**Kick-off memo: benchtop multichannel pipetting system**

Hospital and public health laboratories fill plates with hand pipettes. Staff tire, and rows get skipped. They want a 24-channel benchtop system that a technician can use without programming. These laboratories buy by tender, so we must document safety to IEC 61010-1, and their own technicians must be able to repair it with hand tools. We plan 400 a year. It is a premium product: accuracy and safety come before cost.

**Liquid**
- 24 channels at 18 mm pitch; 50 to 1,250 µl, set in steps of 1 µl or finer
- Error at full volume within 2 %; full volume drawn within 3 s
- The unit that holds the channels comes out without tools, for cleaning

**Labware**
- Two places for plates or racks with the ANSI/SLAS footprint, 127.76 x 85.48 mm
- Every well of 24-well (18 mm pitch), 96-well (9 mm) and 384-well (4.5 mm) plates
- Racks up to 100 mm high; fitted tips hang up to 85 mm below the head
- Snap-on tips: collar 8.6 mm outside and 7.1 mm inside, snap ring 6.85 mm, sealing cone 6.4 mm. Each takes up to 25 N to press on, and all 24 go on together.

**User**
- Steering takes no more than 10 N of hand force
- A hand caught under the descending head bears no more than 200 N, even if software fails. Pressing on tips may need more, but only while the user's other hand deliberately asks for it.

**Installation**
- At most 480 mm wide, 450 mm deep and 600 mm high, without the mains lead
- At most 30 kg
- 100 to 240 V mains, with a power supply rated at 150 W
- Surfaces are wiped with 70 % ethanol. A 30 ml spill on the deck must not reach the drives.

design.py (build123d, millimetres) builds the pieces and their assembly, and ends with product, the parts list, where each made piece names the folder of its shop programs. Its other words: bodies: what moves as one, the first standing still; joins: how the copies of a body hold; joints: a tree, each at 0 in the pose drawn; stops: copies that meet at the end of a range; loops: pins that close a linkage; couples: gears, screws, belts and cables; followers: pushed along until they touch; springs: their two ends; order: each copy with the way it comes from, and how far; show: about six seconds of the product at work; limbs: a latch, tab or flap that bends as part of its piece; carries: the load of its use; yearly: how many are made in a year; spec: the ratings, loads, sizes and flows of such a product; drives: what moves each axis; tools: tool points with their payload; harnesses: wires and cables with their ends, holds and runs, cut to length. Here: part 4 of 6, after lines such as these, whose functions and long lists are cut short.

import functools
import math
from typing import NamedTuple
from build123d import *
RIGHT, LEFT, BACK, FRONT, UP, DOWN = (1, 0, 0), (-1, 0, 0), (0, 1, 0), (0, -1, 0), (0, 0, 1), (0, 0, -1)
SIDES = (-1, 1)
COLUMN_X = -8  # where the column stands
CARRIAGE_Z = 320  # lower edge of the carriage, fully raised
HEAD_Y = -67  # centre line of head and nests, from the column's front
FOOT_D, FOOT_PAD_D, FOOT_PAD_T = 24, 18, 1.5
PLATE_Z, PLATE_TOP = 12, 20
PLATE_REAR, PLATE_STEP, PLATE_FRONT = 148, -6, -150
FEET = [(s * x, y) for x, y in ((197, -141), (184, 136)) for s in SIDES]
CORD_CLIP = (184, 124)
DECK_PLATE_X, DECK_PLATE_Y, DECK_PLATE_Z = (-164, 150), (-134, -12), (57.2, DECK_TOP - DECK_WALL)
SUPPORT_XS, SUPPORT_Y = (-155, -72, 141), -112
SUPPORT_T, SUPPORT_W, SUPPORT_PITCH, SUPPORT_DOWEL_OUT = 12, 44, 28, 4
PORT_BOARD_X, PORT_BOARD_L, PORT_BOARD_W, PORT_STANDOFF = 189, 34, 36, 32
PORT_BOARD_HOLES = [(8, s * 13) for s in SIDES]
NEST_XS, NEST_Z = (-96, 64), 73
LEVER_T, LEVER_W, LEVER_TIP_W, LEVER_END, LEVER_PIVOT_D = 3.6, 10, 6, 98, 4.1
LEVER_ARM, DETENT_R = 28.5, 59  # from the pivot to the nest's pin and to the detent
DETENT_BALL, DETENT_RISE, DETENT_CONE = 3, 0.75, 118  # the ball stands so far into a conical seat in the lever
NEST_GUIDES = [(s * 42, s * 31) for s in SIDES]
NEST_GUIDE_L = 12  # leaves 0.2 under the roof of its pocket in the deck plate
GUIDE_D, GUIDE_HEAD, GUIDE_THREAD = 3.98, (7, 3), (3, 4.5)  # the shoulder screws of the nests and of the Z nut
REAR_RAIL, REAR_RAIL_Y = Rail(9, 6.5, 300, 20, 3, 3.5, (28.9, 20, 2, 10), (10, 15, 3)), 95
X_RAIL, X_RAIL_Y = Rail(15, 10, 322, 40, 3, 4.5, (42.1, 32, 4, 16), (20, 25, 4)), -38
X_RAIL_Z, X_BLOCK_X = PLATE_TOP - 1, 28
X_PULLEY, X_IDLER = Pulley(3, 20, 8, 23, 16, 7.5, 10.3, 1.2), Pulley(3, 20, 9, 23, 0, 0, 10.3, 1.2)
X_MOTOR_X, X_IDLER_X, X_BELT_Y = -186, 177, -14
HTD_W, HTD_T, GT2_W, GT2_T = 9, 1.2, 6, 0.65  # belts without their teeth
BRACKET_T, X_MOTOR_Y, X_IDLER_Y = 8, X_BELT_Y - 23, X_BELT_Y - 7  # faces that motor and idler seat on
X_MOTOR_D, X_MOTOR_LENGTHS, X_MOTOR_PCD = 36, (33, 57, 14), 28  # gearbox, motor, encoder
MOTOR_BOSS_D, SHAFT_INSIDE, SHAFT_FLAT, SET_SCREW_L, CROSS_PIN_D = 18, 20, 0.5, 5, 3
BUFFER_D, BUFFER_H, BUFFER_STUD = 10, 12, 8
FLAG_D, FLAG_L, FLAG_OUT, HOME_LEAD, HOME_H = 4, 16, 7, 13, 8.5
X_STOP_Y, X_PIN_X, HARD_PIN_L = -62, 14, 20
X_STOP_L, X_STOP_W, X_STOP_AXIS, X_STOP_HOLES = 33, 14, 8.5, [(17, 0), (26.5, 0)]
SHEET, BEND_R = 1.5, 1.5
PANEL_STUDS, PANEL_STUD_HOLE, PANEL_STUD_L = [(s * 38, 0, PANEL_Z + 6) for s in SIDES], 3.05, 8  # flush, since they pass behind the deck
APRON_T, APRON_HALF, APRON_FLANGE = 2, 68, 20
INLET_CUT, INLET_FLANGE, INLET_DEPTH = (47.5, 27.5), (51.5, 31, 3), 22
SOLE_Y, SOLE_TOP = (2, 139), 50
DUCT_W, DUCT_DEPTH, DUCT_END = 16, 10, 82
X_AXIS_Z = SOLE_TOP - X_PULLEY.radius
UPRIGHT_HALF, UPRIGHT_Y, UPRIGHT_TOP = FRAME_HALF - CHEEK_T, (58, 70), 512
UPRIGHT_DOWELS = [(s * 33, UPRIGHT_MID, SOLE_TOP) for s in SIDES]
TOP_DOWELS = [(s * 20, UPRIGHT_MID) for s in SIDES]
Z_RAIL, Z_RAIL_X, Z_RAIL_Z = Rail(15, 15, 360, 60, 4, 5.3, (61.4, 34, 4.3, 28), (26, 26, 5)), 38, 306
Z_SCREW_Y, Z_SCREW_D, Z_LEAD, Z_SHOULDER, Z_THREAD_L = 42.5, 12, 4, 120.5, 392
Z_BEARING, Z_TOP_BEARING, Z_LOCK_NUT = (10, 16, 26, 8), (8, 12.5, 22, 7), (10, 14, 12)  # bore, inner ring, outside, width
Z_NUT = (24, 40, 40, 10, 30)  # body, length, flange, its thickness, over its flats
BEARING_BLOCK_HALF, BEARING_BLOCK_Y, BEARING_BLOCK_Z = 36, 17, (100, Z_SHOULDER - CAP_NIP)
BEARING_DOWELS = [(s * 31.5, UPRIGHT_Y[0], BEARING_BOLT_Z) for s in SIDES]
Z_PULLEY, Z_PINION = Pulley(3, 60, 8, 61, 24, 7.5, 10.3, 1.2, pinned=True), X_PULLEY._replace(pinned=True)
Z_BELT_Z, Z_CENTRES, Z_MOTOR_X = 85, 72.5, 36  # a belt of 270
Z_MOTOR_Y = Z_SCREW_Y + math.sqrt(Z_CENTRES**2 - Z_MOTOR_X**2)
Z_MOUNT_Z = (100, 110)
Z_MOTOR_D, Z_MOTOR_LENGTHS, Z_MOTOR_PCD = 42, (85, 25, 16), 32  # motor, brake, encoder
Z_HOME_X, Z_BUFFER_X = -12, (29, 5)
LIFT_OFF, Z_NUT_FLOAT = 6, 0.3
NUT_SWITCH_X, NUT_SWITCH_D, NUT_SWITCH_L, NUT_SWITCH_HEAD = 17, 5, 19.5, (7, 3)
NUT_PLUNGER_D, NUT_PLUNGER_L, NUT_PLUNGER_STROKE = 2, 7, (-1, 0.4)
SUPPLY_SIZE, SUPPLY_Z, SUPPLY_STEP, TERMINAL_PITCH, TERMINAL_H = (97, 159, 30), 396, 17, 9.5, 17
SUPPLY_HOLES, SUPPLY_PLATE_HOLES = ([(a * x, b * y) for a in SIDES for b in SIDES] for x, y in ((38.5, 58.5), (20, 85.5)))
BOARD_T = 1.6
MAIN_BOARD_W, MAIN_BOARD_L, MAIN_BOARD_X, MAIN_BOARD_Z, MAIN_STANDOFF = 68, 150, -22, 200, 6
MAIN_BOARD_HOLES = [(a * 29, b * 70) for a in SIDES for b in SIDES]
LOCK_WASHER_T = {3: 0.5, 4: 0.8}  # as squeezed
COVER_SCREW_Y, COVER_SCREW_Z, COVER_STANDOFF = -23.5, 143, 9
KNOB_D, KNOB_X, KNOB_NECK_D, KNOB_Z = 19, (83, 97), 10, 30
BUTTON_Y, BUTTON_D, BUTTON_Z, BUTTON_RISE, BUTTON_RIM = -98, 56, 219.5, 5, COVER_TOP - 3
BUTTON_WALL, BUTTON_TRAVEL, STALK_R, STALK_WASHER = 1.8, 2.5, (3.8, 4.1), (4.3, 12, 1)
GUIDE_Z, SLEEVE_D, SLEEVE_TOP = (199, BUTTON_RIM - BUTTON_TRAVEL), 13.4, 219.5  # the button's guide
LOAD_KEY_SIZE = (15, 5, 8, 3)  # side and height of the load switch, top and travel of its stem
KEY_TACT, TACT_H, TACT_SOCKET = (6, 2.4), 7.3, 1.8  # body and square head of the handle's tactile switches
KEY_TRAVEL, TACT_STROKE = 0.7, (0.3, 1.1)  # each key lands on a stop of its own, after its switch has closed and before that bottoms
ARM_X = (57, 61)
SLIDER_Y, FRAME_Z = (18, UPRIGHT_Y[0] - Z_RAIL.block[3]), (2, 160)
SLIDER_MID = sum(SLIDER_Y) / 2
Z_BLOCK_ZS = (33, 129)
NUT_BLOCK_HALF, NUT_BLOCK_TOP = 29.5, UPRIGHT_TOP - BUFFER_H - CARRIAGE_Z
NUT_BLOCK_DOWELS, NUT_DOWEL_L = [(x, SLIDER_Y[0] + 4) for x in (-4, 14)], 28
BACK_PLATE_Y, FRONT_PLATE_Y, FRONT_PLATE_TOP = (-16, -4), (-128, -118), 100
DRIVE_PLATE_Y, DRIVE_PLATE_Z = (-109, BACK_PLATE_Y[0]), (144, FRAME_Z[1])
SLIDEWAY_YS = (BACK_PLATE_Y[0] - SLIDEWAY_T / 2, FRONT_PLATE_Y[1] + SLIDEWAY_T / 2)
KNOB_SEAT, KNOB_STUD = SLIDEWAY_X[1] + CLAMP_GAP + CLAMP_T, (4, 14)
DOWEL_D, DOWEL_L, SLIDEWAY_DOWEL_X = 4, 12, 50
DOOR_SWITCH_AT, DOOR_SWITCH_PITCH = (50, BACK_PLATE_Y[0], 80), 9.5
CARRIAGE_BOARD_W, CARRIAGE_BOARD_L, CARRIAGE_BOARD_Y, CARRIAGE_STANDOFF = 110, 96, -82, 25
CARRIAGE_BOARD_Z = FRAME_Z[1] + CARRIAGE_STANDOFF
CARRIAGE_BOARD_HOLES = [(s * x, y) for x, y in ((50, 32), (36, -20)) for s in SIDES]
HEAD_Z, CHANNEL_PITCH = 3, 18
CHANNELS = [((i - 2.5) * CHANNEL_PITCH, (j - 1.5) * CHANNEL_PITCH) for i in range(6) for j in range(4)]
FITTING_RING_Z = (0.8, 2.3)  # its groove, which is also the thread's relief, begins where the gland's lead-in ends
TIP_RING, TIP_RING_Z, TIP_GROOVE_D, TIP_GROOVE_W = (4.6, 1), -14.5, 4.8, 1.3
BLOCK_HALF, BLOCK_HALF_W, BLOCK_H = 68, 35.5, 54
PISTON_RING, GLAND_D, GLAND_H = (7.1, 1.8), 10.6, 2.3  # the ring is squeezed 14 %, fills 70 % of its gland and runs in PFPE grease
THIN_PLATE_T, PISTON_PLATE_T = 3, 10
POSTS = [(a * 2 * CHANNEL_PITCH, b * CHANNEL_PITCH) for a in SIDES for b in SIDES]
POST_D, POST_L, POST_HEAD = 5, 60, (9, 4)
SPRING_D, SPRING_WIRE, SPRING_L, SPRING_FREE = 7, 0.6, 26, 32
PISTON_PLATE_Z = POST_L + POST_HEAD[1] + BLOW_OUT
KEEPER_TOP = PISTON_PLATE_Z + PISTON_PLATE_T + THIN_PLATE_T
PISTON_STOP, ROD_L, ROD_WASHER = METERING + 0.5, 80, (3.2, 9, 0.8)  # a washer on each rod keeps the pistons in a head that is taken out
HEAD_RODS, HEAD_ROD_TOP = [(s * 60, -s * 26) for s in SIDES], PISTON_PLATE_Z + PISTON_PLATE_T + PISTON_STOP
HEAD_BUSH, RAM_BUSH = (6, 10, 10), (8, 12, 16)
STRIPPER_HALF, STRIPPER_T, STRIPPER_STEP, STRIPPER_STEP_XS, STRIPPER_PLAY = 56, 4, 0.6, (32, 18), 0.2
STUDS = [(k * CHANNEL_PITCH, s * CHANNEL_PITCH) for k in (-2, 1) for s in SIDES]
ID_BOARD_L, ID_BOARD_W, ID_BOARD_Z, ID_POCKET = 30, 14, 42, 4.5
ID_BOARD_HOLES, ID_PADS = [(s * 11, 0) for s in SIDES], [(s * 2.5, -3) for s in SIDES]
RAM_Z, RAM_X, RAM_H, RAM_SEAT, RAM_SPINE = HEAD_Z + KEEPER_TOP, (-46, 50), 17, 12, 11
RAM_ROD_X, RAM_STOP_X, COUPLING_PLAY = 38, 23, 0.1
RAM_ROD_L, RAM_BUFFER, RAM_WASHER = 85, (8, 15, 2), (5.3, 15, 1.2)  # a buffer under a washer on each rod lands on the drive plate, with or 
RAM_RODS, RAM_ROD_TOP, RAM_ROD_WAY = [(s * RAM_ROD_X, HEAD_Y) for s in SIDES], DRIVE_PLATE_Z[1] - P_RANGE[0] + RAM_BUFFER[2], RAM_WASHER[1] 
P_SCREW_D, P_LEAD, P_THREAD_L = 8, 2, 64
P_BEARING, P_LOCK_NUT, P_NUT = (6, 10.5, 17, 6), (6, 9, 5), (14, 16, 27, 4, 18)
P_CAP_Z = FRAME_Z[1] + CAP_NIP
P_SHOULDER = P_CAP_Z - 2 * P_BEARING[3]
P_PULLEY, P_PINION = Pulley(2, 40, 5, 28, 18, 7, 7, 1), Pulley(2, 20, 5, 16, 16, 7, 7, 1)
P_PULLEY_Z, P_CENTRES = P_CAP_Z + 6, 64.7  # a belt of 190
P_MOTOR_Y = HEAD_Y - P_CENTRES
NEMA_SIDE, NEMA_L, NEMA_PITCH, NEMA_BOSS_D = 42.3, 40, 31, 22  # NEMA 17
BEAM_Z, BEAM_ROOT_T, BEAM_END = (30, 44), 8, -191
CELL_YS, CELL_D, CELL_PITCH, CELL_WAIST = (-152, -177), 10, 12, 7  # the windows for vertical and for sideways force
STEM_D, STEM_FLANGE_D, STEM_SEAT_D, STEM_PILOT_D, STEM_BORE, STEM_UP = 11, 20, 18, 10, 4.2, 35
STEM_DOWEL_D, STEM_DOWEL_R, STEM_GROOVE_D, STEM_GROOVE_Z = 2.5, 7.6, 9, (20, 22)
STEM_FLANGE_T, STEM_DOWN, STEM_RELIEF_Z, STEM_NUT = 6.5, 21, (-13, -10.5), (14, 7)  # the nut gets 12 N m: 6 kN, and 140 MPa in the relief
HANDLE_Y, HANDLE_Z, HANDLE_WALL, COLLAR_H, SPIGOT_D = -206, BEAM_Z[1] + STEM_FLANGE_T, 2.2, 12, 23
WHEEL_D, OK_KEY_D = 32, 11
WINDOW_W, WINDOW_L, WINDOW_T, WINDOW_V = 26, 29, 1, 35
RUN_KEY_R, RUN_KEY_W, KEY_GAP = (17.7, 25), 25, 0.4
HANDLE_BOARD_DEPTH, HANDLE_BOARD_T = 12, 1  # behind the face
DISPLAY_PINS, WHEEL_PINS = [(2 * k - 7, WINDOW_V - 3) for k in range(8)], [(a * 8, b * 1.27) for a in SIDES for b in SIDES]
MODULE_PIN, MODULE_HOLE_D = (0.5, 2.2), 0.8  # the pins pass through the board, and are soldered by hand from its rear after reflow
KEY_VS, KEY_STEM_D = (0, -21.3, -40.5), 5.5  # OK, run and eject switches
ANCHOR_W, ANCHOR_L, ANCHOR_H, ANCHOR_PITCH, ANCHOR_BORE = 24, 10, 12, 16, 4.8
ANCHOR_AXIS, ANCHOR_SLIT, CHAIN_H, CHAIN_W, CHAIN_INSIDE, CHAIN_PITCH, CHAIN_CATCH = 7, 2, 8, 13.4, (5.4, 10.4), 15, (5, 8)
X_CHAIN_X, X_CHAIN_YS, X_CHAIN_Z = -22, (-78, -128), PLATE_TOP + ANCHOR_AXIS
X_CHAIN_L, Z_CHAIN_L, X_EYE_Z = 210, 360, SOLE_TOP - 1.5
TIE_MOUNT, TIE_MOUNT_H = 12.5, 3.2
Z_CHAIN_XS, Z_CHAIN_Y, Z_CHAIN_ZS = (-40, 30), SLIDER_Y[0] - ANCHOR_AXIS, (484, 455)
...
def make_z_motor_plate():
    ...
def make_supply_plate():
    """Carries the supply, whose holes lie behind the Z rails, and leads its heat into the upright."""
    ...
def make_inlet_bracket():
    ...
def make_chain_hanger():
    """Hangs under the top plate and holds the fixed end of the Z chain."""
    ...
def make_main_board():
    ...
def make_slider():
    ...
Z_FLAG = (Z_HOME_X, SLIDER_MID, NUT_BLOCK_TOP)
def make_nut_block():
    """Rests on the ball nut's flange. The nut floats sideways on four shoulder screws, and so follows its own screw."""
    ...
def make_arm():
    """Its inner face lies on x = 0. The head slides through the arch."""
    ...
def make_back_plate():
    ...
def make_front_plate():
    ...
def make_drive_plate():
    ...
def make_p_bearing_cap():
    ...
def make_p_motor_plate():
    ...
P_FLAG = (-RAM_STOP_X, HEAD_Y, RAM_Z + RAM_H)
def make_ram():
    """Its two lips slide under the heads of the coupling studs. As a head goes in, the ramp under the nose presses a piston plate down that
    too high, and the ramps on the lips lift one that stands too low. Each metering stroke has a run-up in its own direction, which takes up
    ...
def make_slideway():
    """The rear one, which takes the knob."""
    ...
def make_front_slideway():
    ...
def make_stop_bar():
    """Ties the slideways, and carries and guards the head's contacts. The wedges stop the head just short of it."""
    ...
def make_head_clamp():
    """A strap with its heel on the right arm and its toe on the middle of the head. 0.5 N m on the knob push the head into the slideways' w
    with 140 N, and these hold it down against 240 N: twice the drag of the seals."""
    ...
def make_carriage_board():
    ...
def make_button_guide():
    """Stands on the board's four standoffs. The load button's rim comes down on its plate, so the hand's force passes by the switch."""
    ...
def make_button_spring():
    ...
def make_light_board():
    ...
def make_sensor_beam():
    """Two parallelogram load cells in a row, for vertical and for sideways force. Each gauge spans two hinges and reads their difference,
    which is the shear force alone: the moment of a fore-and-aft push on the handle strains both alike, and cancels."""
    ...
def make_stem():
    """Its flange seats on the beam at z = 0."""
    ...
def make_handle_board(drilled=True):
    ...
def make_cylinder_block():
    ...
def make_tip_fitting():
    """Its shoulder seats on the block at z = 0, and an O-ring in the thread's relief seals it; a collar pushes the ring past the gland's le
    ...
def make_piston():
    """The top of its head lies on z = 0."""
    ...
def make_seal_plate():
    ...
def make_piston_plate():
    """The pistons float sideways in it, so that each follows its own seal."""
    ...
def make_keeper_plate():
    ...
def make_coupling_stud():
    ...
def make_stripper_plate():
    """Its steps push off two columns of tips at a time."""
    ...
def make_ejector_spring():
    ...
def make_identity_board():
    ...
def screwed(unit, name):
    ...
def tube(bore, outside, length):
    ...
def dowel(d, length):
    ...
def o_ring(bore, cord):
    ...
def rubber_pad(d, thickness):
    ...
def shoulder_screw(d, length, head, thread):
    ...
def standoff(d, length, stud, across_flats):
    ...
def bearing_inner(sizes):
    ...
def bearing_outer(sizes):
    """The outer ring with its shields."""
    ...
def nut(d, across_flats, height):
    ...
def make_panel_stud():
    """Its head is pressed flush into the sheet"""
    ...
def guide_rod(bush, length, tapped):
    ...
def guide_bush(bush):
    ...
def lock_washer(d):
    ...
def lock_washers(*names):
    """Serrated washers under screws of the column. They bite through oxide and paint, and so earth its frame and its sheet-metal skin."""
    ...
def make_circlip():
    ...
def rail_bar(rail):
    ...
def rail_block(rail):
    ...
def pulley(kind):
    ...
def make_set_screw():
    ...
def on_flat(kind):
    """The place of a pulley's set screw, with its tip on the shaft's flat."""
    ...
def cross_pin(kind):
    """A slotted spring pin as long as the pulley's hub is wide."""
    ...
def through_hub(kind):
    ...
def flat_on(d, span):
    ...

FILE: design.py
def belt(first, second, centres, width, thickness):
    """Round a pulley at the origin and one at x = centres."""
    lean = math.asin((first.radius - second.radius) / centres)
    with BuildPart() as loop:
        for out, mode in ((thickness, Mode.ADD), (0, CUT)):
            r1, r2 = first.radius + out, second.radius + out
            a, b = (r1 * math.sin(lean), r1 * math.cos(lean)), (centres + r2 * math.sin(lean), r2 * math.cos(lean))
            with BuildSketch():
                with BuildLine():
                    Line(a, b)
                    ThreePointArc(b, (centres + r2, 0), (b[0], -b[1]))
                    Line((b[0], -b[1]), (a[0], -a[1]))
                    ThreePointArc((a[0], -a[1]), (-r1, 0), a)
                make_face()
            extrude(amount=width / 2, both=True, mode=mode)
    return loop.part


def round_motor(d, lengths, pcd):
    """Its face lies on z = 0; the three sections follow one another below."""
    with BuildPart() as case:
        Cylinder(MOTOR_BOSS_D / 2, 2, align=ON)
        Cylinder(d / 2 - 2, sum(lengths), align=UNDER)
        for k, length in enumerate(lengths):
            bosses([(0, 0, -sum(lengths[:k]))], DOWN, d - k, length - 1)
        holes([(0, 0, 2)], DOWN, 8.06, SHAFT_INSIDE + 2)
        holes(at_height(ring_of(pcd, CROSS), 0), DOWN, 3, 7)
    return case.part


def motor_shaft(d, length, pin_at=None):
    with BuildPart() as shaft:
        turned([(0, -SHAFT_INSIDE), (d / 2, -SHAFT_INSIDE), (d / 2, length - 0.4), (d / 2 - 0.4, length), (0, length)])
        if pin_at:
            holes([(-d, 0, pin_at)], RIGHT, CROSS_PIN_D, 2 * d)
        else:
            flat_on(d, (5, length))
    return shaft.part


def make_stepper():
    with BuildPart() as case:
        for span, half, corner in (((-8, 0), NEMA_SIDE / 2, 4), ((9 - NEMA_L, -8), NEMA_SIDE / 2 - 0.3, 6), ((-NEMA_L, 9 - NEMA_L), NEMA_SIDE / 2, 4)):
            prism("z", mirrored([(half - corner, -half), (half, corner - half), (half, half - corner), (half - corner, half)]), span)
        Cylinder(NEMA_BOSS_D / 2, 2, align=ON)
        holes([(0, 0, 2)], DOWN, 5.06, SHAFT_INSIDE + 2)
        holes(at_height(NEMA_HOLES, 0), DOWN, 3, 4.5)
    return case.part


Z_JOURNAL, Z_DRIVE_END = 2 * Z_BEARING[3] + Z_LOCK_NUT[2], Z_SHOULDER - Z_BELT_Z + Z_PULLEY.middle
P_JOURNAL, P_DRIVE_END = P_PULLEY_Z - P_SHOULDER, P_PULLEY_Z + P_PULLEY.length - P_SHOULDER


def make_z_screw():
    r, journal, end, groove = Z_SCREW_D / 2, Z_BEARING[0] / 2, Z_PULLEY.bore / 2, Z_THREAD_L + Z_TOP_BEARING[3]
    with BuildPart() as shaft:
        turned([(0, -Z_DRIVE_END), (end, -Z_DRIVE_END), (end, -Z_JOURNAL), (journal, -Z_JOURNAL), (journal, 0), (r, 0), (r, Z_THREAD_L), (4, Z_THREAD_L),
                (4, groove), (3.8, groove), (3.8, groove + 0.9), (4, groove + 0.9), (4, groove + 1.6), (0, groove + 1.6)])
        holes([(-r, 0, Z_PULLEY.hub_l / 2 - Z_DRIVE_END)], RIGHT, CROSS_PIN_D, 2 * r)
    return shaft.part


def make_p_screw():
    r, journal, end = P_SCREW_D / 2, P_BEARING[0] / 2, P_PULLEY.bore / 2
    with BuildPart() as shaft:
        turned([(0, -P_THREAD_L), (r, -P_THREAD_L), (r, 0), (journal, 0), (journal, P_JOURNAL), (end, P_JOURNAL), (end, P_DRIVE_END), (0, P_DRIVE_END)])
        flat_on(P_PULLEY.bore, (P_JOURNAL + 1, P_DRIVE_END))
    return shaft.part


def ball_nut(d, sizes, screw_holes, screw_d):
    """The flange lies below z = 0, the body above."""
    body, length, flange, thickness, flats = sizes
    with BuildPart() as part:
        turned([(d / 2, -thickness), (flange / 2, -thickness), (flange / 2, 0), (body / 2, 0), (body / 2, length - thickness), (d / 2, length - thickness)])
        slab(both(flange), both(flats / 2), both(length), Mode.INTERSECT)
        holes(at_height(screw_holes, 0), DOWN, CLEARANCE[screw_d], thickness)
    return part.part


def make_buffer():
    with BuildPart() as buffer:
        turned([(0, -BUFFER_STUD), (2, -BUFFER_STUD), (2, 0), (BUFFER_D / 2, 0), (BUFFER_D / 2, BUFFER_H, 1), (0, BUFFER_H)])
    return buffer.part


def make_home_sensor():
    with BuildPart() as sensor:
        slab((-3, HOME_LEAD), both(6.5), (0, 3), r=1)
        for s in SIDES:
            slab(both(3), both(1.9, s * 4.6), (0, HOME_H), r=1)
        holes(at_height(HOME_HOLES, 0), UP, CLEARANCE[2], 3)
    return sensor.part


def plunger_body(d, length, ball):
    with BuildPart() as body:
        Cylinder(d / 2, length, align=UNDER)
        holes([(0, 0, 0)], DOWN, ball + 0.06, ball + 0.3)
        slab(both(0.35), both(d), (-length, 0.8 - length), CUT)
    return body.part


def ball(d):
    with BuildPart() as part:
        Sphere(d / 2)
    return part.part


def make_cord_clip():
    with BuildPart() as clip:
        slab(both(7), both(7), (0, 2), r=1)
        for s in SIDES:
            prism("y", [(s * 6.5, 2), (s * 5.2, 7), (s * 4.6, 9.5), (s * 2.6, 9.5), (s * 2.2, 8), (s * 3.5, 6), (s * 3.5, 2)], both(5))
    return clip.part


def energy_chain(length, radius, ahead):
    """Leaves the origin along x and turns left; its other end lies ahead of the first by so much."""
    leg = (length - math.pi * radius + ahead) / 2
    with BuildLine() as path:
        Line((0, 0), (leg, 0))
        ThreePointArc((leg, 0), (leg + radius, radius), (leg, 2 * radius))
        Line((leg, 2 * radius), (ahead, 2 * radius))
    line, links = path.wire(), round(length / CHAIN_PITCH)
    with BuildPart() as chain:
        with BuildSketch(Plane.YZ):
            Rectangle(CHAIN_H, CHAIN_W)
            Rectangle(*CHAIN_INSIDE, mode=CUT)
        sweep(path=line)
        with Locations(*[facing(line @ (k / links), UP, line % (k / links)) for k in range(1, links)]):
            Box(CHAIN_PITCH / 2, 2 * CHAIN_H, CHAIN_INSIDE[1], mode=CUT)
            Cylinder(1.2, CHAIN_W, mode=CUT)
        with Locations((sum(CHAIN_CATCH) / 2, 0), (ahead + sum(CHAIN_CATCH) / 2, 2 * radius)):
            Box(size(CHAIN_CATCH), 2 * CHAIN_H, CHAIN_INSIDE[1], mode=CUT)
    return chain.part


def make_tie_mount():
    with BuildPart() as mount:
        slab(both(TIE_MOUNT / 2), both(TIE_MOUNT / 2), (0, 1), r=1)
        slab(both(3.5), both(2.5), (0, TIE_MOUNT_H))
        slab(both(1.6), both(2.5), (1, 2.3), CUT)
    return mount.part


SUPPLY_TERMINALS = [((k - 3) * TERMINAL_PITCH + 10, (SUPPLY_STEP - SUPPLY_SIZE[1]) / 2) for k in range(7)]  # +V, +V, -V, -V, earth, N, L


def make_supply():
    width, length, height = SUPPLY_SIZE
    step = (-length / 2, SUPPLY_STEP - length / 2)
    with BuildPart() as supply:
        slab(both(width / 2), both(length / 2), (0, 4))
        slab(both(width / 2), (step[1], length / 2), (0, height))
        slab(both(3.5 * TERMINAL_PITCH, SUPPLY_TERMINALS[3][0]), step, (0, TERMINAL_H))
        with Locations(*[(x + s * TERMINAL_PITCH / 2, y, TERMINAL_H) for x, y in SUPPLY_TERMINALS[::2] for s in SIDES]):
            Box(1.2, SUPPLY_STEP, 12)
        with Locations((0, SUPPLY_STEP / 2, height)), GridLocations(28, 12, 3, 11):
            Box(22, 4, 2, mode=CUT)  # vents
        holes(at_height(SUPPLY_HOLES, 0), UP, 3, 3.5)
    return supply.part


INLET_TABS = {"L": (-19, 6), "N": (-19, -6), "PE": (18, 0)}


def make_inlet():
    (length, width), (flange_l, flange_w, flange_t) = INLET_CUT, INLET_FLANGE
    with BuildPart() as inlet:
        slab(both(flange_l / 2), both(flange_w / 2), (0, flange_t), r=2)
        slab(both(length / 2 - 0.15), both(width / 2 - 0.15), (-INLET_DEPTH, 0), r=2)
        prism("x", mirrored([(width / 2 + 0.5, -SHEET), (width / 2 - 0.2, -7)]), both(5))  # snaps
        prism("z", [(5.5, -12.2), (17, -12.2), (22, -7.2), (22, 7.2), (17, 12.2), (5.5, 12.2)], (-14, flange_t), CUT)
        with Locations((11.8, -7, -14), (11.8, 7, -14), (15.8, 0, -14)):
            Box(4, 2, 14, align=ON)
        slab((-3.5, 3), both(11), (flange_t - 0.6, flange_t), CUT)  # fuse drawer
        prism("x", [(-9.5, flange_t), (0, 1.5), (9.5, 1.5), (9.5, flange_t)], (-20.5, -7.5), CUT)  # rocker
        with Locations(*at_height(INLET_TABS.values(), -INLET_DEPTH)):
            Box(4.8, 0.8, 8, align=UNDER)
    return inlet.part


def make_door_switch():
    with BuildPart() as switch:
        slab(both(9.9), (-2.9, 7.3), (0, 6.4))
        with Locations(DOOR_PLUNGER):
            Box(2.06, 3.06, 5.3, align=UNDER, mode=CUT)
        with Locations(*[(x, -6.1, 3.2) for x in (-8, 0.8, 8)]):
            Box(0.5, 6.4, 3.2)
        holes([(s * DOOR_SWITCH_PITCH / 2, 0, 0) for s in SIDES], UP, 2.35, 6.4)
    return switch.part


def make_contacts():
    height = HEAD_Z + ID_BOARD_Z + ID_PADS[0][1] - CONTACTS.position.Z
    with BuildPart() as block:
        slab((-2, 3), both(12), (0, 2))
        slab((-2, 3), both(6), (0, height + 2.5))
        bosses([(0, y, height) for y, _ in ID_PADS], RIGHT, 1.2, ID_POCKET - BLOCK_HALF - BOARD_T - CONTACTS.position.X)
        holes([(0, s * 9, 0) for s in SIDES], UP, 2.2, 2)
    return block.part


def tact_switch(side):
    with BuildPart() as body:
        slab(both(side / 2), both(side / 2), (0, 3.5), r=0.5)
        slab(both(side / 4 + 0.03), both(side / 4 + 0.03), (0.7, 3.5), CUT)
    return body.part


def tact_stem(side, head):
    with BuildPart() as stem:
        slab(both(side / 4), both(side / 4), (0.7 + TACT_STROKE[1], 4.3))
        slab(both(head / 2), both(head / 2), (4.3, TACT_H))
    return stem.part


def make_load_switch():
    side, height, _, _ = LOAD_KEY_SIZE
    with BuildPart() as body:
        slab(both(side / 2), both(side / 2), (0, height), r=1)
        slab(both(side / 4 + 0.03), both(side / 4 + 0.03), (0.5, height), CUT)
    return body.part


def make_load_switch_stem():
    side, _, top, travel = LOAD_KEY_SIZE
    with BuildPart() as stem:
        slab(both(side / 4), both(side / 4), (0.5 + travel, top))
    return stem.part


def make_door_plunger():
    with BuildPart() as plunger:
        Box(2, 3, 5, align=UNDER)
    return plunger.part


def make_nut_switch():
    """Its hexagon seats on z = 0."""
    with BuildPart() as switch:
        hexagon(NUT_SWITCH_HEAD[0], (0, NUT_SWITCH_HEAD[1]))
        Cylinder(NUT_SWITCH_D / 2, NUT_SWITCH_L, align=UNDER)
        holes([(0, 0, -NUT_SWITCH_L)], UP, NUT_PLUNGER_D + 0.06, NUT_PLUNGER_L)
    return switch.part


def make_display():
    """Stands on the handle board at z = 0."""
    with BuildPart() as display:
        slab(both(10), (-12, 6), (0, HANDLE_BOARD_DEPTH - 5))
        slab(both(WINDOW_W / 2), both(WINDOW_L / 2 + 1), (HANDLE_BOARD_DEPTH - 5, HANDLE_BOARD_DEPTH - 2.8))
        bosses([(u, v - WINDOW_V, 0) for u, v in DISPLAY_PINS], DOWN, *MODULE_PIN)
    return display.part


def make_touch_wheel():
    """Stands on the handle board at z = 0; its hub guides the OK key."""
    top, hub, r = HANDLE_BOARD_DEPTH - 0.2, OK_KEY_D / 2 + KEY_GAP, WHEEL_D / 2
    with BuildPart() as wheel:
        turned([(hub, 0), (hub + 3.5, 0), (hub + 3.5, top - 2.5), (r, top - 2.5), (r, top), (hub + 1, top - 0.6), (hub, top - 0.6)])
        bosses(at_height(WHEEL_PINS, 0), DOWN, *MODULE_PIN)
    return wheel.part


def make_strain_gauge():
    with BuildPart() as gauge:
        slab(both(CELL_PITCH / 2 + 3), both(3.5), (0, 0.3))
    return gauge.part


# ---------------------------------------------------------------- assembly

X_MOTOR = facing((X_MOTOR_X, X_MOTOR_Y, X_AXIS_Z), BACK, UP)
X_PULLEY_PLACE = facing((X_MOTOR_X, X_BELT_Y - X_PULLEY.middle, X_AXIS_Z), BACK, UP)
Z_AXIS = COLUMN * Pos(0, Z_SCREW_Y, 0)
Z_SCREW = Z_AXIS * facing((0, 0, Z_SHOULDER), UP, FRONT)
Z_PULLEY_PLACE = Z_SCREW * Pos(0, 0, -Z_DRIVE_END)
Z_MOTOR = COLUMN * facing((Z_MOTOR_X, Z_MOTOR_Y, Z_MOUNT_Z[1]), DOWN, BACK)
Z_PINION_OUT = Z_MOUNT_Z[1] - Z_BELT_Z - Z_PINION.middle
Z_PINION_PLACE = Z_MOTOR * Pos(0, 0, Z_PINION_OUT)
Z_BELT = Z_AXIS * Pos(0, 0, Z_BELT_Z) * Rot(0, 0, math.degrees(math.acos(Z_MOTOR_X / Z_CENTRES)))
P_AXIS = CARRIAGE * Pos(0, HEAD_Y, 0)
P_MOTOR = CARRIAGE * Pos(0, P_MOTOR_Y, FRAME_Z[1])
P_PULLEY_PLACE = P_AXIS * Pos(0, 0, P_PULLEY_Z)
P_PINION_PLACE = CARRIAGE * Pos(0, P_MOTOR_Y, P_PULLEY_Z)
KNOB = CARRIAGE * facing((KNOB_SEAT, SLIDEWAY_YS[0], KNOB_Z), RIGHT)
LOAD_SWITCH = CARRIAGE * Pos(0, BUTTON_Y, CARRIAGE_BOARD_Z + BOARD_T)
GAUGES = [CARRIAGE * Pos(0, y, sum(BEAM_Z) / 2) * facing(Vector(way) * size(BEAM_Z) / 2, way, BACK) for y, way in zip(CELL_YS, (UP, RIGHT))]
DETENTS = [nest * Pos(DETENT_R - LEVER_ARM, 0, -0.1) for nest in NESTS]
PULLEYS = [(X_PULLEY_PLACE, X_PULLEY), (P_PULLEY_PLACE, P_PULLEY), (P_PINION_PLACE, P_PINION)]  # those with a set screw
BUFFERS = [
    *[stop * facing((0, 0, X_STOP_AXIS), LEFT) for stop in X_STOPS],
    COLUMN * Pos(Z_BUFFER_X[0], SLIDER_MID, BEARING_BLOCK_Z[1]),
    COLUMN * facing((Z_BUFFER_X[1], SLIDER_MID, UPRIGHT_TOP), DOWN),
    P_AXIS * facing((RAM_STOP_X, 0, DRIVE_PLATE_Z[0]), DOWN),
]
FLAGS = [CARRIAGE * Pos(x, y, z + FLAG_OUT - FLAG_L) for x, y, z in (Z_FLAG, P_FLAG)]
BEHIND_FACE = HANDLE * FACE * Pos(0, 0, -HANDLE_BOARD_DEPTH)
TIE_MOUNTS = {  # the copy that each is stuck to, and its place, with x along the wires
    "fork": ("Base plate-1", facing((X_CHAIN_X - 22, X_CHAIN_YS[1], PLATE_TOP), UP, LEFT)),
    **{f"front {k}": ("Base plate-1", facing((x, PLATE_FRONT + 7, PLATE_TOP), UP, LEFT if x < 0 else RIGHT)) for k, x in enumerate((-135, 30, 150), 1)},
    "duct": ("Column foot-1", COLUMN * facing((0, -54, SOLE_TOP - DUCT_DEPTH), UP, FRONT)),
    "upright": ("Upright-1", COLUMN * facing((-51, UPRIGHT_Y[1], 298), BACK, UP)),
    "sole": ("Column foot-1", COLUMN * facing((-19, 97, SOLE_TOP), UP, (0.6, -0.8, 0))),
    **{f"supply {k}": ("Power supply-1", COLUMN * facing((-SUPPLY_SIZE[0] / 2, UPRIGHT_Y[1] + 12, z), LEFT, UP)) for k, z in enumerate((380, 455), 1)},
    "top": ("Top plate-1", COLUMN * facing((-46, 37, UPRIGHT_TOP), DOWN, FRONT)),
    "arm": ("Arm-1", CARRIAGE * facing((-ARM_X[1], HEAD_Y, 140), LEFT, UP)),
    **{name: ("Front plate-1", CARRIAGE * facing((x, FRONT_PLATE_Y[0], 90), FRONT, UP)) for name, x in (("gauges", -14), ("handle", -30), ("light", -46))},
}
X_CHAIN = X_ANCHOR * Pos(ANCHOR_L / 2, 0, ANCHOR_AXIS)
Z_CHAIN = COLUMN * facing((Z_CHAIN_XS[0], Z_CHAIN_Y, Z_CHAIN_ZS[0] - ANCHOR_L / 2), FRONT, DOWN)
KEYS = [BEHIND_FACE * Pos(0, v, 0) for v in KEY_VS]


def each(places, piece):
    return [place * piece for place in places]


def in_head(points, z):
    return [HEAD * Pos(x, y, z) for x, y in points]


def on_ram_rods(z):
    return [CARRIAGE * Pos(x, y, z) for x, y in RAM_RODS]


def on_z_rail(heights):
    return [COLUMN * facing((s * Z_RAIL_X, UPRIGHT_Y[0], z), FRONT, UP) for s in SIDES for z in heights]


if __name__ == "__main__":
    assembly = Compound(children=[
        BASE * make_base_plate(),  # Base plate-1
        *each([Pos(x, y, FOOT_PAD_T) for x, y in FEET], make_foot()),  # Foot
        *each([Pos(x, y, FOOT_PAD_T) for x, y in FEET], rubber_pad(FOOT_PAD_D, FOOT_PAD_T)),  # Foot pad
        Pos(*CORD_CLIP, PLATE_TOP) * make_cord_clip(),  # Cord clip-1
        Pos(0, REAR_RAIL_Y, PLATE_TOP) * rail_bar(REAR_RAIL),  # Rear rail-1
        COLUMN * Pos(0, REAR_RAIL_Y, PLATE_TOP) * rail_block(REAR_RAIL),  # Rear block-1
        Pos(0, X_RAIL_Y, X_RAIL_Z) * rail_bar(X_RAIL),  # X rail-1
        *each([COLUMN * Pos(s * X_BLOCK_X, X_RAIL_Y, X_RAIL_Z) for s in SIDES], rail_block(X_RAIL)),  # X block
        BASE * make_x_motor_bracket(),  # X motor bracket-1
        X_MOTOR * round_motor(X_MOTOR_D, X_MOTOR_LENGTHS, X_MOTOR_PCD),  # X motor-1
        X_MOTOR * motor_shaft(X_PULLEY.bore, 26),  # X motor shaft-1
        X_PULLEY_PLACE * pulley(X_PULLEY),  # X pulley-1
        BASE * make_idler_bracket(),  # Idler bracket-1
        facing((X_IDLER_X, X_IDLER_Y, X_AXIS_Z), BACK) * tube(5.1, X_IDLER.bore - 0.06, SCREWS["Idler screw"].grip),  # Idler sleeve-1
        facing((X_IDLER_X, X_BELT_Y - X_IDLER.middle, X_AXIS_Z), BACK) * pulley(X_IDLER),  # Idler-1
        facing((X_MOTOR_X, X_BELT_Y, X_AXIS_Z), BACK) * belt(X_PULLEY, X_IDLER, X_IDLER_X - X_MOTOR_X, HTD_W, HTD_T),  # X belt-1
        *each(X_STOPS, make_x_stop()),  # X stop
        BASE * make_sill(),  # Sill-1
        COLUMN * Pos(X_PIN_X, X_STOP_Y, PLATE_TOP + 6) * dowel(FLAG_D, HARD_PIN_L),  # Stop pin-1
        *each(BUFFERS, make_buffer()),  # Buffer
        *each([X_HOME, COLUMN * Z_HOME, CARRIAGE * P_HOME], make_home_sensor()),  # Home sensor
        *each(FLAGS, dowel(FLAG_D, FLAG_L)),  # Flag pin
        *each([X_ANCHOR, CARRIAGE * Z_ANCHOR], make_chain_anchor()),  # Chain anchor
        X_CHAIN * energy_chain(X_CHAIN_L, -size(X_CHAIN_YS) / 2, COLUMN_X),  # X energy chain-1
        Z_CHAIN * energy_chain(Z_CHAIN_L, size(Z_CHAIN_XS) / 2, -size(Z_CHAIN_ZS)),  # Z energy chain-1
        *each([place * on_flat(kind) for place, kind in PULLEYS], make_set_screw()),  # Set screw
        *each([PORT_BOARD * Pos(x, y, -PORT_STANDOFF) for x, y in PORT_BOARD_HOLES], standoff(3, PORT_STANDOFF, 6, 5.5)),  # Port standoff
        PORT_BOARD * make_port_board(),  # Port board-1
        *each([Pos(x, SUPPORT_Y, PLATE_TOP) for x in SUPPORT_XS], make_deck_support()),  # Deck support
        *each([facing((x, y, z), way) * Pos(0, 0, -SUPPORT_DOWEL_OUT) for x, y in DECK_DOWELS for z, way in ((PLATE_TOP, UP), (DECK_PLATE_Z[0], DOWN))], dowel(DOWEL_D, DOWEL_L)),  # Deck dowel
        BASE * make_deck_plate(),  # Deck plate-1
        BASE * make_deck_housing(),  # Deck housing-1
        *each(NESTS, make_slide_pad()),  # Slide pad
        *each(NESTS, make_nest()),  # Nest
        *each(NESTS, make_lever()),  # Lever
        *each(NESTS, make_lever_grip()),  # Lever grip
        *each([nest * Pos(0, 0, 0.3) for nest in NESTS], dowel(3, 8)),  # Nest pin
        *each([nest * Pos(-LEVER_ARM, 0, LEVER_T - HARD_PIN_L - 0.2) for nest in NESTS], dowel(4, HARD_PIN_L)),  # Lever pivot

        *each([nest * facing((x, y, 0), DOWN) for nest in NESTS for x, y in NEST_GUIDES], shoulder_screw(GUIDE_D, NEST_GUIDE_L, GUIDE_HEAD, GUIDE_THREAD)),  # Nest guide
        *each([nest * Pos(x, y, DECK_PLATE_Z[0] - NEST_Z) for nest in NESTS for x, y in NEST_GUIDES], make_guide_cover()),  # Guide cover
        *each(NESTS, make_plate_locator()),  # Plate locator
        *each(DETENTS, plunger_body(5, 12, DETENT_BALL)),  # Detent
        *each([nest * Pos(DETENT_R - LEVER_ARM, 0, DETENT_RISE - DETENT_BALL / 2) for nest in NESTS], ball(DETENT_BALL)),  # Detent ball
        COLUMN * make_column_foot(),  # Column foot-1
        COLUMN * make_belt_clamp(),  # Belt clamp-1
        COLUMN * make_chain_driver(),  # Chain driver-1
        COLUMN * make_upright(),  # Upright-1
        *each([COLUMN * Pos(x, y, z - FLAG_L / 2) for x, y, z in UPRIGHT_DOWELS], dowel(FLAG_D, FLAG_L)),  # Upright dowel
        COLUMN * make_left_cheek(),  # Left cheek-1
        COLUMN * make_right_cheek(),  # Right cheek-1
        COLUMN * make_top_plate(),  # Top plate-1
        *each([COLUMN * Pos(x, y, UPRIGHT_TOP - DOWEL_L / 2) for x, y in TOP_DOWELS], dowel(DOWEL_D, DOWEL_L)),  # Top dowel
        *each(on_z_rail([Z_RAIL_Z]), rail_bar(Z_RAIL)),  # Z rail
        *each(on_z_rail([CARRIAGE_Z + z for z in Z_BLOCK_ZS]), rail_block(Z_RAIL)),  # Z block
        COLUMN * make_bearing_block(),  # Bearing block-1
        *each([COLUMN * facing((x, y - DOWEL_L / 2, z), BACK) for x, y, z in BEARING_DOWELS], dowel(DOWEL_D, DOWEL_L)),  # Bearing block dowel
        *each([Z_SCREW * Pos(0, 0, -k * Z_BEARING[3]) for k in (2, 1)], bearing_outer(Z_BEARING)),  # Z bearing outer
        *each([Z_SCREW * Pos(0, 0, -k * Z_BEARING[3]) for k in (2, 1)], bearing_inner(Z_BEARING)),  # Z bearing inner
        COLUMN * make_z_bearing_cap(),  # Z bearing cap-1
        Z_SCREW * make_z_screw(),  # Z screw-1
        Z_SCREW * Pos(0, 0, -Z_JOURNAL) * nut(*Z_LOCK_NUT),  # Z lock nut-1
        Z_SCREW * Pos(0, 0, Z_THREAD_L) * bearing_outer(Z_TOP_BEARING),  # Top bearing outer-1
        Z_SCREW * Pos(0, 0, Z_THREAD_L) * bearing_inner(Z_TOP_BEARING),  # Top bearing inner-1
        Z_SCREW * Pos(0, 0, Z_THREAD_L + Z_TOP_BEARING[3]) * make_circlip(),  # Circlip-1
        Z_AXIS * Pos(0, 0, CARRIAGE_Z + FRAME_Z[1]) * ball_nut(Z_SCREW_D, Z_NUT, Z_NUT_HOLES, 4),  # Z nut-1
        Z_PULLEY_PLACE * pulley(Z_PULLEY),  # Z pulley-1
        Z_PULLEY_PLACE * through_hub(Z_PULLEY) * cross_pin(Z_PULLEY),  # Z pulley pin-1
        COLUMN * make_z_motor_plate(),  # Z motor plate-1
        Z_MOTOR * round_motor(Z_MOTOR_D, Z_MOTOR_LENGTHS, Z_MOTOR_PCD),  # Z motor-1
        Z_MOTOR * motor_shaft(Z_PINION.bore, 30, Z_PINION_OUT + Z_PINION.hub_l / 2),  # Z motor shaft-1
        Z_PINION_PLACE * pulley(Z_PINION),  # Z motor pulley-1
        Z_PINION_PLACE * through_hub(Z_PINION) * cross_pin(Z_PINION),  # Z motor pin-1
        Z_BELT * belt(Z_PULLEY, Z_PINION, Z_CENTRES, HTD_W, HTD_T),  # Z belt-1
        COLUMN * make_chain_hanger(),  # Chain hanger-1
        COLUMN * make_supply_plate(),  # Supply plate-1
        COLUMN * SUPPLY * make_supply(),  # Power supply-1
        *each([COLUMN * MAIN_BOARD * Pos(x, y, -MAIN_STANDOFF) for x, y in MAIN_BOARD_HOLES], standoff(3, MAIN_STANDOFF, 6, 5.5)),  # Main standoff
        COLUMN * MAIN_BOARD * make_main_board(),  # Main board-1
        COLUMN * make_inlet_bracket(),  # Inlet bracket-1
        COLUMN * INLET * make_inlet(),  # Inlet-1
        *lock_washers("Earth screw", "Supply earth screw", "Apron screw", "Left shell screw", "Right shell screw", "Bond screw"),  # Earth lock washer
        *each([COLUMN * facing(point, BACK) for point in PANEL_STUDS], make_panel_stud()),  # Panel stud
        *each([COLUMN * facing(point, BACK) * Pos(0, 0, SHEET + APRON_T) for point in PANEL_STUDS], lock_washer(3)),  # Panel lock washer
        *each([COLUMN * facing(point, BACK) * Pos(0, 0, SHEET + APRON_T + LOCK_WASHER_T[3]) for point in PANEL_STUDS], nut(3, 5.5, 2.4)),  # Apron nut
        *each([place for _, place in TIE_MOUNTS.values()], make_tie_mount()),  # Tie mount
        COLUMN * make_apron(),  # Apron-1
        COLUMN * make_front_panel(),  # Front panel-1
        COLUMN * make_column_shell(),  # Column shell-1
        COLUMN * make_top_cap(),  # Top cap-1
        CARRIAGE * make_slider(),  # Slider-1
        CARRIAGE * make_nut_block(),  # Nut block-1
        *each([CARRIAGE * Pos(x, y, NUT_BLOCK_TOP - NUT_DOWEL_L) for x, y in NUT_BLOCK_DOWELS], dowel(DOWEL_D, NUT_DOWEL_L)),  # Nut block dowel
        *each([CARRIAGE * facing(point, DOWN) for point in Z_NUT_SCREWS], shoulder_screw(GUIDE_D, Z_NUT[3] + LIFT_OFF, GUIDE_HEAD, GUIDE_THREAD)),  # Z nut screw
        CARRIAGE * NUT_SWITCH * make_nut_switch(),  # Nut switch-1
        CARRIAGE * Pos(NUT_SWITCH_X, Z_SCREW_Y, FRAME_Z[1]) * dowel(NUT_PLUNGER_D, NUT_PLUNGER_L),  # Nut switch plunger-1
        *each([CARRIAGE * Pos(x, 0, 0) for x in (-ARM_X[1], ARM_X[0])], make_arm()),  # Arm
        CARRIAGE * make_back_plate(),  # Back plate-1
        CARRIAGE * make_front_plate(),  # Front plate-1
        CARRIAGE * make_drive_plate(),  # Drive plate-1
        *each([CARRIAGE * facing(point, (-s, 0, 0)) for s in SIDES for point in arm_dowels(s * ARM_X[1])], dowel(DOWEL_D, DOWEL_L)),  # Arm dowel
        CARRIAGE * make_slideway(),  # Slideway-1
        CARRIAGE * make_front_slideway(),  # Front slideway-1
        *each([CARRIAGE * facing((x, y - DOWEL_L / 2, z), BACK) for x, y, z in REAR_DOWELS + FRONT_DOWELS], dowel(DOWEL_D, DOWEL_L)),  # Slideway dowel
        CARRIAGE * make_stop_bar(),  # Stop bar-1
        CARRIAGE * CONTACTS * make_contacts(),  # Head contacts-1
        CARRIAGE * DOOR_SWITCH * make_door_switch(),  # Door switch-1
        CARRIAGE * DOOR_SWITCH * DOOR_PLUNGER * make_door_plunger(),  # Door switch plunger-1
        CARRIAGE * LIGHT_BOARD * make_light_board(),  # Light board-1
        *each([P_AXIS * Pos(0, 0, P_SHOULDER + k * P_BEARING[3]) for k in (0, 1)], bearing_outer(P_BEARING)),  # P bearing outer
        *each([P_AXIS * Pos(0, 0, P_SHOULDER + k * P_BEARING[3]) for k in (0, 1)], bearing_inner(P_BEARING)),  # P bearing inner
        CARRIAGE * make_p_bearing_cap(),  # P bearing cap-1
        P_AXIS * Pos(0, 0, P_SHOULDER) * make_p_screw(),  # P screw-1
        P_AXIS * Pos(0, 0, P_CAP_Z) * nut(*P_LOCK_NUT),  # P lock nut-1
        P_AXIS * Pos(0, 0, RAM_Z + RAM_SEAT + P_NUT[3]) * ball_nut(P_SCREW_D, P_NUT, P_NUT_HOLES, 3),  # P nut-1
        CARRIAGE * make_ram(),  # Ram-1
        *screwed(CARRIAGE, "P nut screw"),  # P nut screw
        *each(on_ram_rods(RAM_ROD_TOP - RAM_ROD_L), guide_rod(RAM_BUSH, RAM_ROD_L, tapped=5)),  # Ram rod
        *each(on_ram_rods(DRIVE_PLATE_Z[0]), guide_bush(RAM_BUSH)),  # Ram bush
        *each(on_ram_rods(RAM_ROD_TOP - RAM_BUFFER[2]), tube(*RAM_BUFFER)),  # Ram buffer
        *each(on_ram_rods(RAM_ROD_TOP), tube(*RAM_WASHER)),  # Ram washer
        *screwed(CARRIAGE, "Ram rod screw"),  # Ram rod screw
        P_PULLEY_PLACE * pulley(P_PULLEY),  # P pulley-1
        CARRIAGE * make_p_motor_plate(),  # P motor plate-1
        P_MOTOR * make_stepper(),  # P motor-1
        P_MOTOR * motor_shaft(P_PINION.bore, 22),  # P motor shaft-1
        P_PINION_PLACE * pulley(P_PINION),  # P motor pulley-1
        P_PULLEY_PLACE * facing((0, 0, P_PULLEY.middle), UP, FRONT) * belt(P_PULLEY, P_PINION, P_CENTRES, GT2_W, GT2_T),  # P belt-1
        *each([CARRIAGE * CARRIAGE_BOARD * Pos(x, y, -CARRIAGE_STANDOFF) for x, y in CARRIAGE_BOARD_HOLES], standoff(3, CARRIAGE_STANDOFF, 6, 5.5)),  # Carriage standoff
        CARRIAGE * CARRIAGE_BOARD * make_carriage_board(),  # Carriage board-1
        LOAD_SWITCH * make_load_switch(),  # Load switch-1
        LOAD_SWITCH * make_load_switch_stem(),  # Load switch stem-1
        CARRIAGE * Pos(0, BUTTON_Y, 0) * make_load_button(),  # Load button-1
        CARRIAGE * make_button_guide(),  # Button guide-1
        CARRIAGE * Pos(0, BUTTON_Y, GUIDE_Z[1]) * make_button_spring(),  # Button spring-1
        CARRIAGE * facing((0, BUTTON_Y, GUIDE_Z[0]), DOWN) * tube(*STALK_WASHER),  # Button washer-1
        *each([CARRIAGE * facing((s * ARM_X[1], COVER_SCREW_Y, COVER_SCREW_Z), (s, 0, 0), UP) for s in SIDES], standoff(4, COVER_STANDOFF, 4, 7)),  # Cover standoff
        CARRIAGE * make_carriage_cover(),  # Carriage cover-1
        CARRIAGE * make_door(),  # Door-1
        CARRIAGE * make_head_clamp(),  # Head clamp-1
        *each([CARRIAGE * facing(point, LEFT) for point in DOOR_PEGS], dowel(FLAG_D, FLAG_L)),  # Door peg
        KNOB * make_knob(),  # Knob-1
        CARRIAGE * make_nose(),  # Nose-1
        CARRIAGE * make_chin_plate(),  # Chin plate-1
        CARRIAGE * make_sensor_beam(),  # Sensor beam-1
        *each(GAUGES, make_strain_gauge()),  # Strain gauge
        CARRIAGE * Pos(0, HANDLE_Y, BEAM_Z[1]) * make_stem(),  # Stem-1
        CARRIAGE * Pos(0, HANDLE_Y + STEM_DOWEL_R, BEAM_Z[1] - 4) * dowel(STEM_DOWEL_D, 14),  # Stem dowel-1
        CARRIAGE * Pos(0, HANDLE_Y, BEAM_Z[0] - STEM_NUT[1]) * nut(STEM_PILOT_D, *STEM_NUT),  # Stem nut-1
        HANDLE * make_rear_shell(),  # Rear shell-1
        HANDLE * make_front_shell(),  # Front shell-1
        HANDLE * make_collar(),  # Collar-1
        HANDLE * make_fascia(),  # Fascia-1
        HANDLE * FACE * Pos(0, WINDOW_V, -WINDOW_T) * make_window(),  # Window-1
        HANDLE * FACE * make_ok_key(),  # OK key-1
        HANDLE * FACE * make_run_key(),  # Run key-1
        HANDLE * make_eject_button(),  # Eject button-1
        HANDLE * HANDLE_BOARD * make_handle_board(),  # Handle board-1
        BEHIND_FACE * Pos(0, WINDOW_V, 0) * make_display(),  # Display-1
        BEHIND_FACE * make_touch_wheel(),  # Touch wheel-1
        *each(KEYS, tact_switch(KEY_TACT[0])),  # Key switch
        *each(KEYS, tact_stem(*KEY_TACT)),  # Key switch stem
        HEAD * make_cylinder_block(),  # Cylinder block-1
        *each(in_head(CHANNELS, 0), make_tip_fitting()),  # Tip fitting
        *each(in_head(CHANNELS, TIP_RING_Z), o_ring(*TIP_RING)),  # Tip seal
        *each(in_head(CHANNELS, sum(FITTING_RING_Z) / 2), o_ring(*TIP_RING)),  # Fitting seal
        *each(in_head(CHANNELS, BLOCK_H - GLAND_H / 2), o_ring(*PISTON_RING)),  # Piston seal
        *each(in_head(CHANNELS, KEEPER_TOP - THIN_PLATE_T), make_piston()),  # Piston
        HEAD * make_seal_plate(),  # Seal plate-1
        HEAD * make_piston_plate(),  # Piston plate-1
        HEAD * make_keeper_plate(),  # Keeper plate-1
        *each(in_head(STUDS, KEEPER_TOP), make_coupling_stud()),  # Coupling stud
        *each(in_head(HEAD_RODS, HEAD_ROD_TOP - ROD_L), guide_rod(HEAD_BUSH, ROD_L, tapped=3)),  # Head rod
        *each(in_head(HEAD_RODS, HEAD_ROD_TOP), tube(*ROD_WASHER)),  # Rod washer
        *each(in_head(HEAD_RODS, PISTON_PLATE_Z), guide_bush(HEAD_BUSH)),  # Head bush
        HEAD * make_stripper_plate(),  # Stripper plate-1
        *each(in_head(POSTS, 0), shoulder_screw(POST_D, POST_L, POST_HEAD, (4, STRIPPER_T))),  # Ejector post
        *each(in_head(POSTS, POST_L - SPRING_L), make_ejector_spring()),  # Ejector spring
        HEAD * ID_BOARD * make_identity_board(),  # Identity board-1
        *screwed(BASE, "Foot screw"),  # Foot screw
        *screwed(BASE, "Rear rail screw"),  # Rear rail screw
        *screwed(BASE, "X rail screw"),  # X rail screw
        *screwed(BASE, "Motor bracket screw"),  # Motor bracket screw
        *screwed(BASE, "Idler bracket screw"),  # Idler bracket screw
        *screwed(BASE, "Sill screw"),  # Sill screw
        *screwed(BASE, "X motor screw"),  # X motor screw
        *screwed(BASE, "Idler screw"),  # Idler screw
        *screwed(BASE, "X stop screw"),  # X stop screw
        *screwed(BASE, "X home screw"),  # X home screw
        *screwed(BASE, "X anchor screw"),  # X anchor screw
        *screwed(BASE, "Port board screw"),  # Port board screw
        *screwed(BASE, "Support screw"),  # Support screw
        *screwed(BASE, "Deck screw"),  # Deck screw
        *[copy for nest in NESTS for copy in screwed(nest, "Pad screw")],  # Pad screw
        *[copy for nest in NESTS for copy in screwed(nest, "Locator screw")],  # Locator screw
        *screwed(COLUMN, "X block screw"),  # X block screw
        *screwed(COLUMN, "Rear block screw"),  # Rear block screw
        *screwed(COLUMN, "Belt clamp screw"),  # Belt clamp screw
        *screwed(COLUMN, "Chain driver screw"),  # Chain driver screw
        *screwed(COLUMN, "Upright screw"),  # Upright screw
        *screwed(COLUMN, "Cheek foot screw"),  # Cheek foot screw
        *screwed(COLUMN, "Top plate screw"),  # Top plate screw
        *screwed(COLUMN, "Cap screw"),  # Cap screw
        *screwed(COLUMN, "Z rail screw"),  # Z rail screw
        *screwed(COLUMN, "Bearing block screw"),  # Bearing block screw
        *screwed(COLUMN, "Z bearing cap screw"),  # Z bearing cap screw
        *screwed(COLUMN, "Z mount screw"),  # Z mount screw
        *screwed(COLUMN, "Z motor screw"),  # Z motor screw
        *screwed(COLUMN, "Z home screw"),  # Z home screw
        *screwed(COLUMN, "Hanger screw"),  # Hanger screw
        *screwed(COLUMN, "Supply screw"),  # Supply screw
        *screwed(COLUMN, "Supply plate screw"),  # Supply plate screw
        *screwed(COLUMN, "Main board screw"),  # Main board screw
        *screwed(COLUMN, "Inlet bracket screw"),  # Inlet bracket screw
        *screwed(COLUMN, "Earth screw"),  # Earth screw
        *screwed(COLUMN, "Supply earth screw"),  # Supply earth screw
        *screwed(COLUMN, "Bond screw"),  # Bond screw
        *screwed(COLUMN, "Apron screw"),  # Apron screw
        *screwed(COLUMN, "Left cheek screw"),  # Left cheek screw
        *screwed(COLUMN, "Right cheek screw"),  # Right cheek screw
        *screwed(COLUMN, "Left shell screw"),  # Left shell screw
        *screwed(COLUMN, "Right shell screw"),  # Right shell screw
        *screwed(CARRIAGE, "Z block screw"),  # Z block screw
        *screwed(CARRIAGE, "Z anchor screw"),  # Z anchor screw
        *screwed(CARRIAGE, "Nut block screw"),  # Nut block screw
        *screwed(CARRIAGE, "Drive plate screw"),  # Drive plate screw
        *screwed(CARRIAGE, "Rear slideway screw"),  # Rear slideway screw
        *screwed(CARRIAGE, "Front slideway screw"),  # Front slideway screw
        *screwed(CARRIAGE, "Stop bar screw"),  # Stop bar screw
        *screwed(CARRIAGE, "Contact screw"),  # Contact screw
        *screwed(CARRIAGE, "Light board screw"),  # Light board screw
        *screwed(CARRIAGE, "Door switch screw"),  # Door switch screw
        *screwed(CARRIAGE, "P bearing cap screw"),  # P bearing cap screw
        *screwed(CARRIAGE, "P motor screw"),  # P motor screw
        *screwed(CARRIAGE, "P mount screw"),  # P mount screw
        *screwed(CARRIAGE, "P home screw"),  # P home screw
        *screwed(CARRIAGE, "Carriage board screw"),  # Carriage board screw
        *screwed(CARRIAGE, "Beam screw"),  # Beam screw
        *screwed(CARRIAGE, "Nose screw"),  # Nose screw
        *screwed(CARRIAGE, "Chin screw"),  # Chin screw
        *screwed(CARRIAGE, "Left slider screw"),  # Left slider screw
        *screwed(CARRIAGE, "Right slider screw"),  # Right slider screw
        *screwed(CARRIAGE, "Left back screw"),  # Left back screw
        *screwed(CARRIAGE, "Right back screw"),  # Right back screw
        *screwed(CARRIAGE, "Left drive screw"),  # Left drive screw
        *screwed(CARRIAGE, "Right drive screw"),  # Right drive screw
        *screwed(CARRIAGE, "Left front screw"),  # Left front screw
        *screwed(CARRIAGE, "Right front screw"),  # Right front screw
        *screwed(CARRIAGE, "Left cover screw"),  # Left cover screw
        *screwed(CARRIAGE, "Right cover screw"),  # Right cover screw
        *screwed(CARRIAGE, "Button screw"),  # Button screw
        *screwed(HEAD, "Rod screw"),  # Rod screw
        *screwed(HEAD, "Seal plate screw"),  # Seal plate screw
        *screwed(HEAD, "Identity board screw"),  # Identity board screw
        *screwed(HANDLE, "Handle board screw"),  # Handle board screw
        *screwed(HANDLE, "Handle screw"),  # Handle screw
        *screwed(HANDLE, "Shell screw"),  # Shell screw
    ])

# ---------------------------------------------------------------- wiring

# Rails: mains 100-240 V from the fused, switched inlet to the supply; 24 V 6.5 A from the supply, fused on the main board at 6.3 A (VM, for
#   X and Z) and behind that at 2 A (+24V, for brake, carriage and logic); 5 V 0.5 A and 3.3 V from a converter on the main board and another
#   on the carriage board; the port board lives on the host's 5 V. The mains wires are sleeved from end to end, and 0 V is bonded to earth.
# X motor 1.3 A (limited to 1.5), DRV8871; its encoder, the X home sensor and the USB port: harness "X chain".
# Z motor 4.2 A (limited to 6), DRV8701 and four MOSFETs: harness "Z motor". Tips are seated at 5 mm/s with X and P at rest: 6 A at 8 V take 2 A from the supply.
#   Brake 0.2 A, Q1: harness "Z brake and encoder". Z home sensor and nut switch: harness "Z chain".
# Carriage board 24 V 1.2 A and RS-485: harness "Z chain". P motor 0.56 A a phase (1.1 kN at stall), TMC2226; P home sensor; head contacts; both
#   strain bridges, ADS122C04; handle 60 mA; deck light 32 mA: a harness of that name each.
# There is no stop button. Without any processor, the door switch (ENABLE) stops all three drivers and applies the brake; a watchdog does so for X and Z.
# Also without a processor, the Z bridge drives downward only while the carriage rests on its nut (SEATED), and with 0.42 A at most; otherwise it shorts the motor.
#   The load button has a wire of its own (LOAD), which lifts both limits while the second hand holds it, and for 3 s at most.
PINS = {  # the nets of each socket from pin 1 on
    "supply": "VIN GND",
    "X chain": "X_M1 X_M2 +5V GND X_A X_B +5V GND X_HOME GND PC_TX PC_RX",
    "port": "GND PC_TX PC_RX",
    "Z motor": "Z_M1 - Z_M2",
    "Z brake": "+24V BRAKE +5V GND Z_A Z_B",
    "Z sensors": "+5V GND Z_HOME +3V3 SEATED",
    "Z chain": "+24V GND BUS_A BUS_B ENABLE LOAD",
    "P motor": "P_A1 P_A2 P_B1 P_B2",
    "P home": "+5V GND P_HOME",
    "door": "+3V3 ENABLE",
    "head": "HEAD_ID GND",  # the rear contact and the rear pad are pin 1
    "gauges": "+3V3 FX- FX+ GND +3V3 FZ- FZ+ GND",
    "handle": "+3V3 GND HANDLE_TX HANDLE_RX",
    "light": "+24V LIGHT",
}
COLOURS = {"GND": "black", "VIN": "red", "+24V": "red", "+5V": "orange", "+3V3": "orange"}
OTHER_COLOURS = ("brown", "blue", "white", "grey", "violet", "yellow", "green")


def point(place, *offset):
    return [round(v, 3) for v in (place * Pos(*offset or (0, 0, 0))).position]


def heading(place, way):
    return [round(v, 4) for v in (place * Pos(way)).position - place.position]


def socket(board, ref, **more):
    return {"board": f"{board} board-1", "ref": ref, **more}


def end(copy, by, place, at, out, row, **more):
    return {"on": copy, "by": by, "at": point(place, *at), "out": heading(place, out), "row": heading(place, row), **more}


def home_lead(number, place):
    return end(f"Home sensor-{number}", "lead", place, (HOME_LEAD, 0, 1.6), RIGHT, BACK, pitch=1)


def terminal(number):
    return end("Power supply-1", "fork", COLUMN * SUPPLY, (*SUPPLY_TERMINALS[number], TERMINAL_H), FRONT, UP)


def inlet_tab(name, out):
    return end("Inlet-1", "flag", COLUMN * INLET, (*INLET_TABS[name], -INLET_DEPTH - 4), out, BACK if out == RIGHT else RIGHT)


def ties(bundle, *names):
    """Cable ties on tie mounts, round a bundle of that diameter."""
    return {name: {"tie": f"Tie mount-{k}", "at": point(place, 0, 0, TIE_MOUNT_H + bundle / 2), "along": heading(place, RIGHT)}
            for k, (name, (_, place)) in enumerate(TIE_MOUNTS.items(), 1) if name in names}


def tape(copy, at, along):
    return {"by": "tape", "on": copy, "at": at, "along": along}


def wires(pins, start, to, gauge, amps, numbers=None):
    """From pins of a board's socket (all, or those numbered) to pins 1, 2, ... of the other end."""
    nets = [(k, net) for k, net in enumerate(PINS[pins].split(), 1) if net != "-" and k in (numbers or [k])]
    return [[net, f"{start}.{k}", f"{to}.{n}", f"{gauge} {COLOURS.get(net, OTHER_COLOURS[k % 7])}", amps] for n, (k, net) in enumerate(nets, 1)]


def pair(kind, d, rows):
    """Two wires as a twisted pair in a jacket."""
    start, to = (pin.split(".")[0] for pin in rows[0][1:3])
    return {"kind": kind, "d": d, "from": start, "to": to, "cores": [[net, a.split(".")[1], b.split(".")[1], wire.split()[-1], amps] for net, a, b, wire, amps in rows]}


def sleeved(*runs):
    return [{"via": via, "cover": "sleeve"} for via in runs]


def carriage_lead(name, ref, far, via, holds=None, gauge="AWG28 PTFE", amps=0.05, after="Carriage board-1"):
    """A harness from one unit to its socket on the carriage board."""
    return {"name": name, "after": after, "ends": {"board": socket("Carriage", ref, after="Carriage board-1"), "unit": far}, "holds": holds or {},
            "runs": [{"via": ["unit", *via, "board"], "cover": "twisted"}], "wires": wires(name, "board", "unit", gauge, amps)}
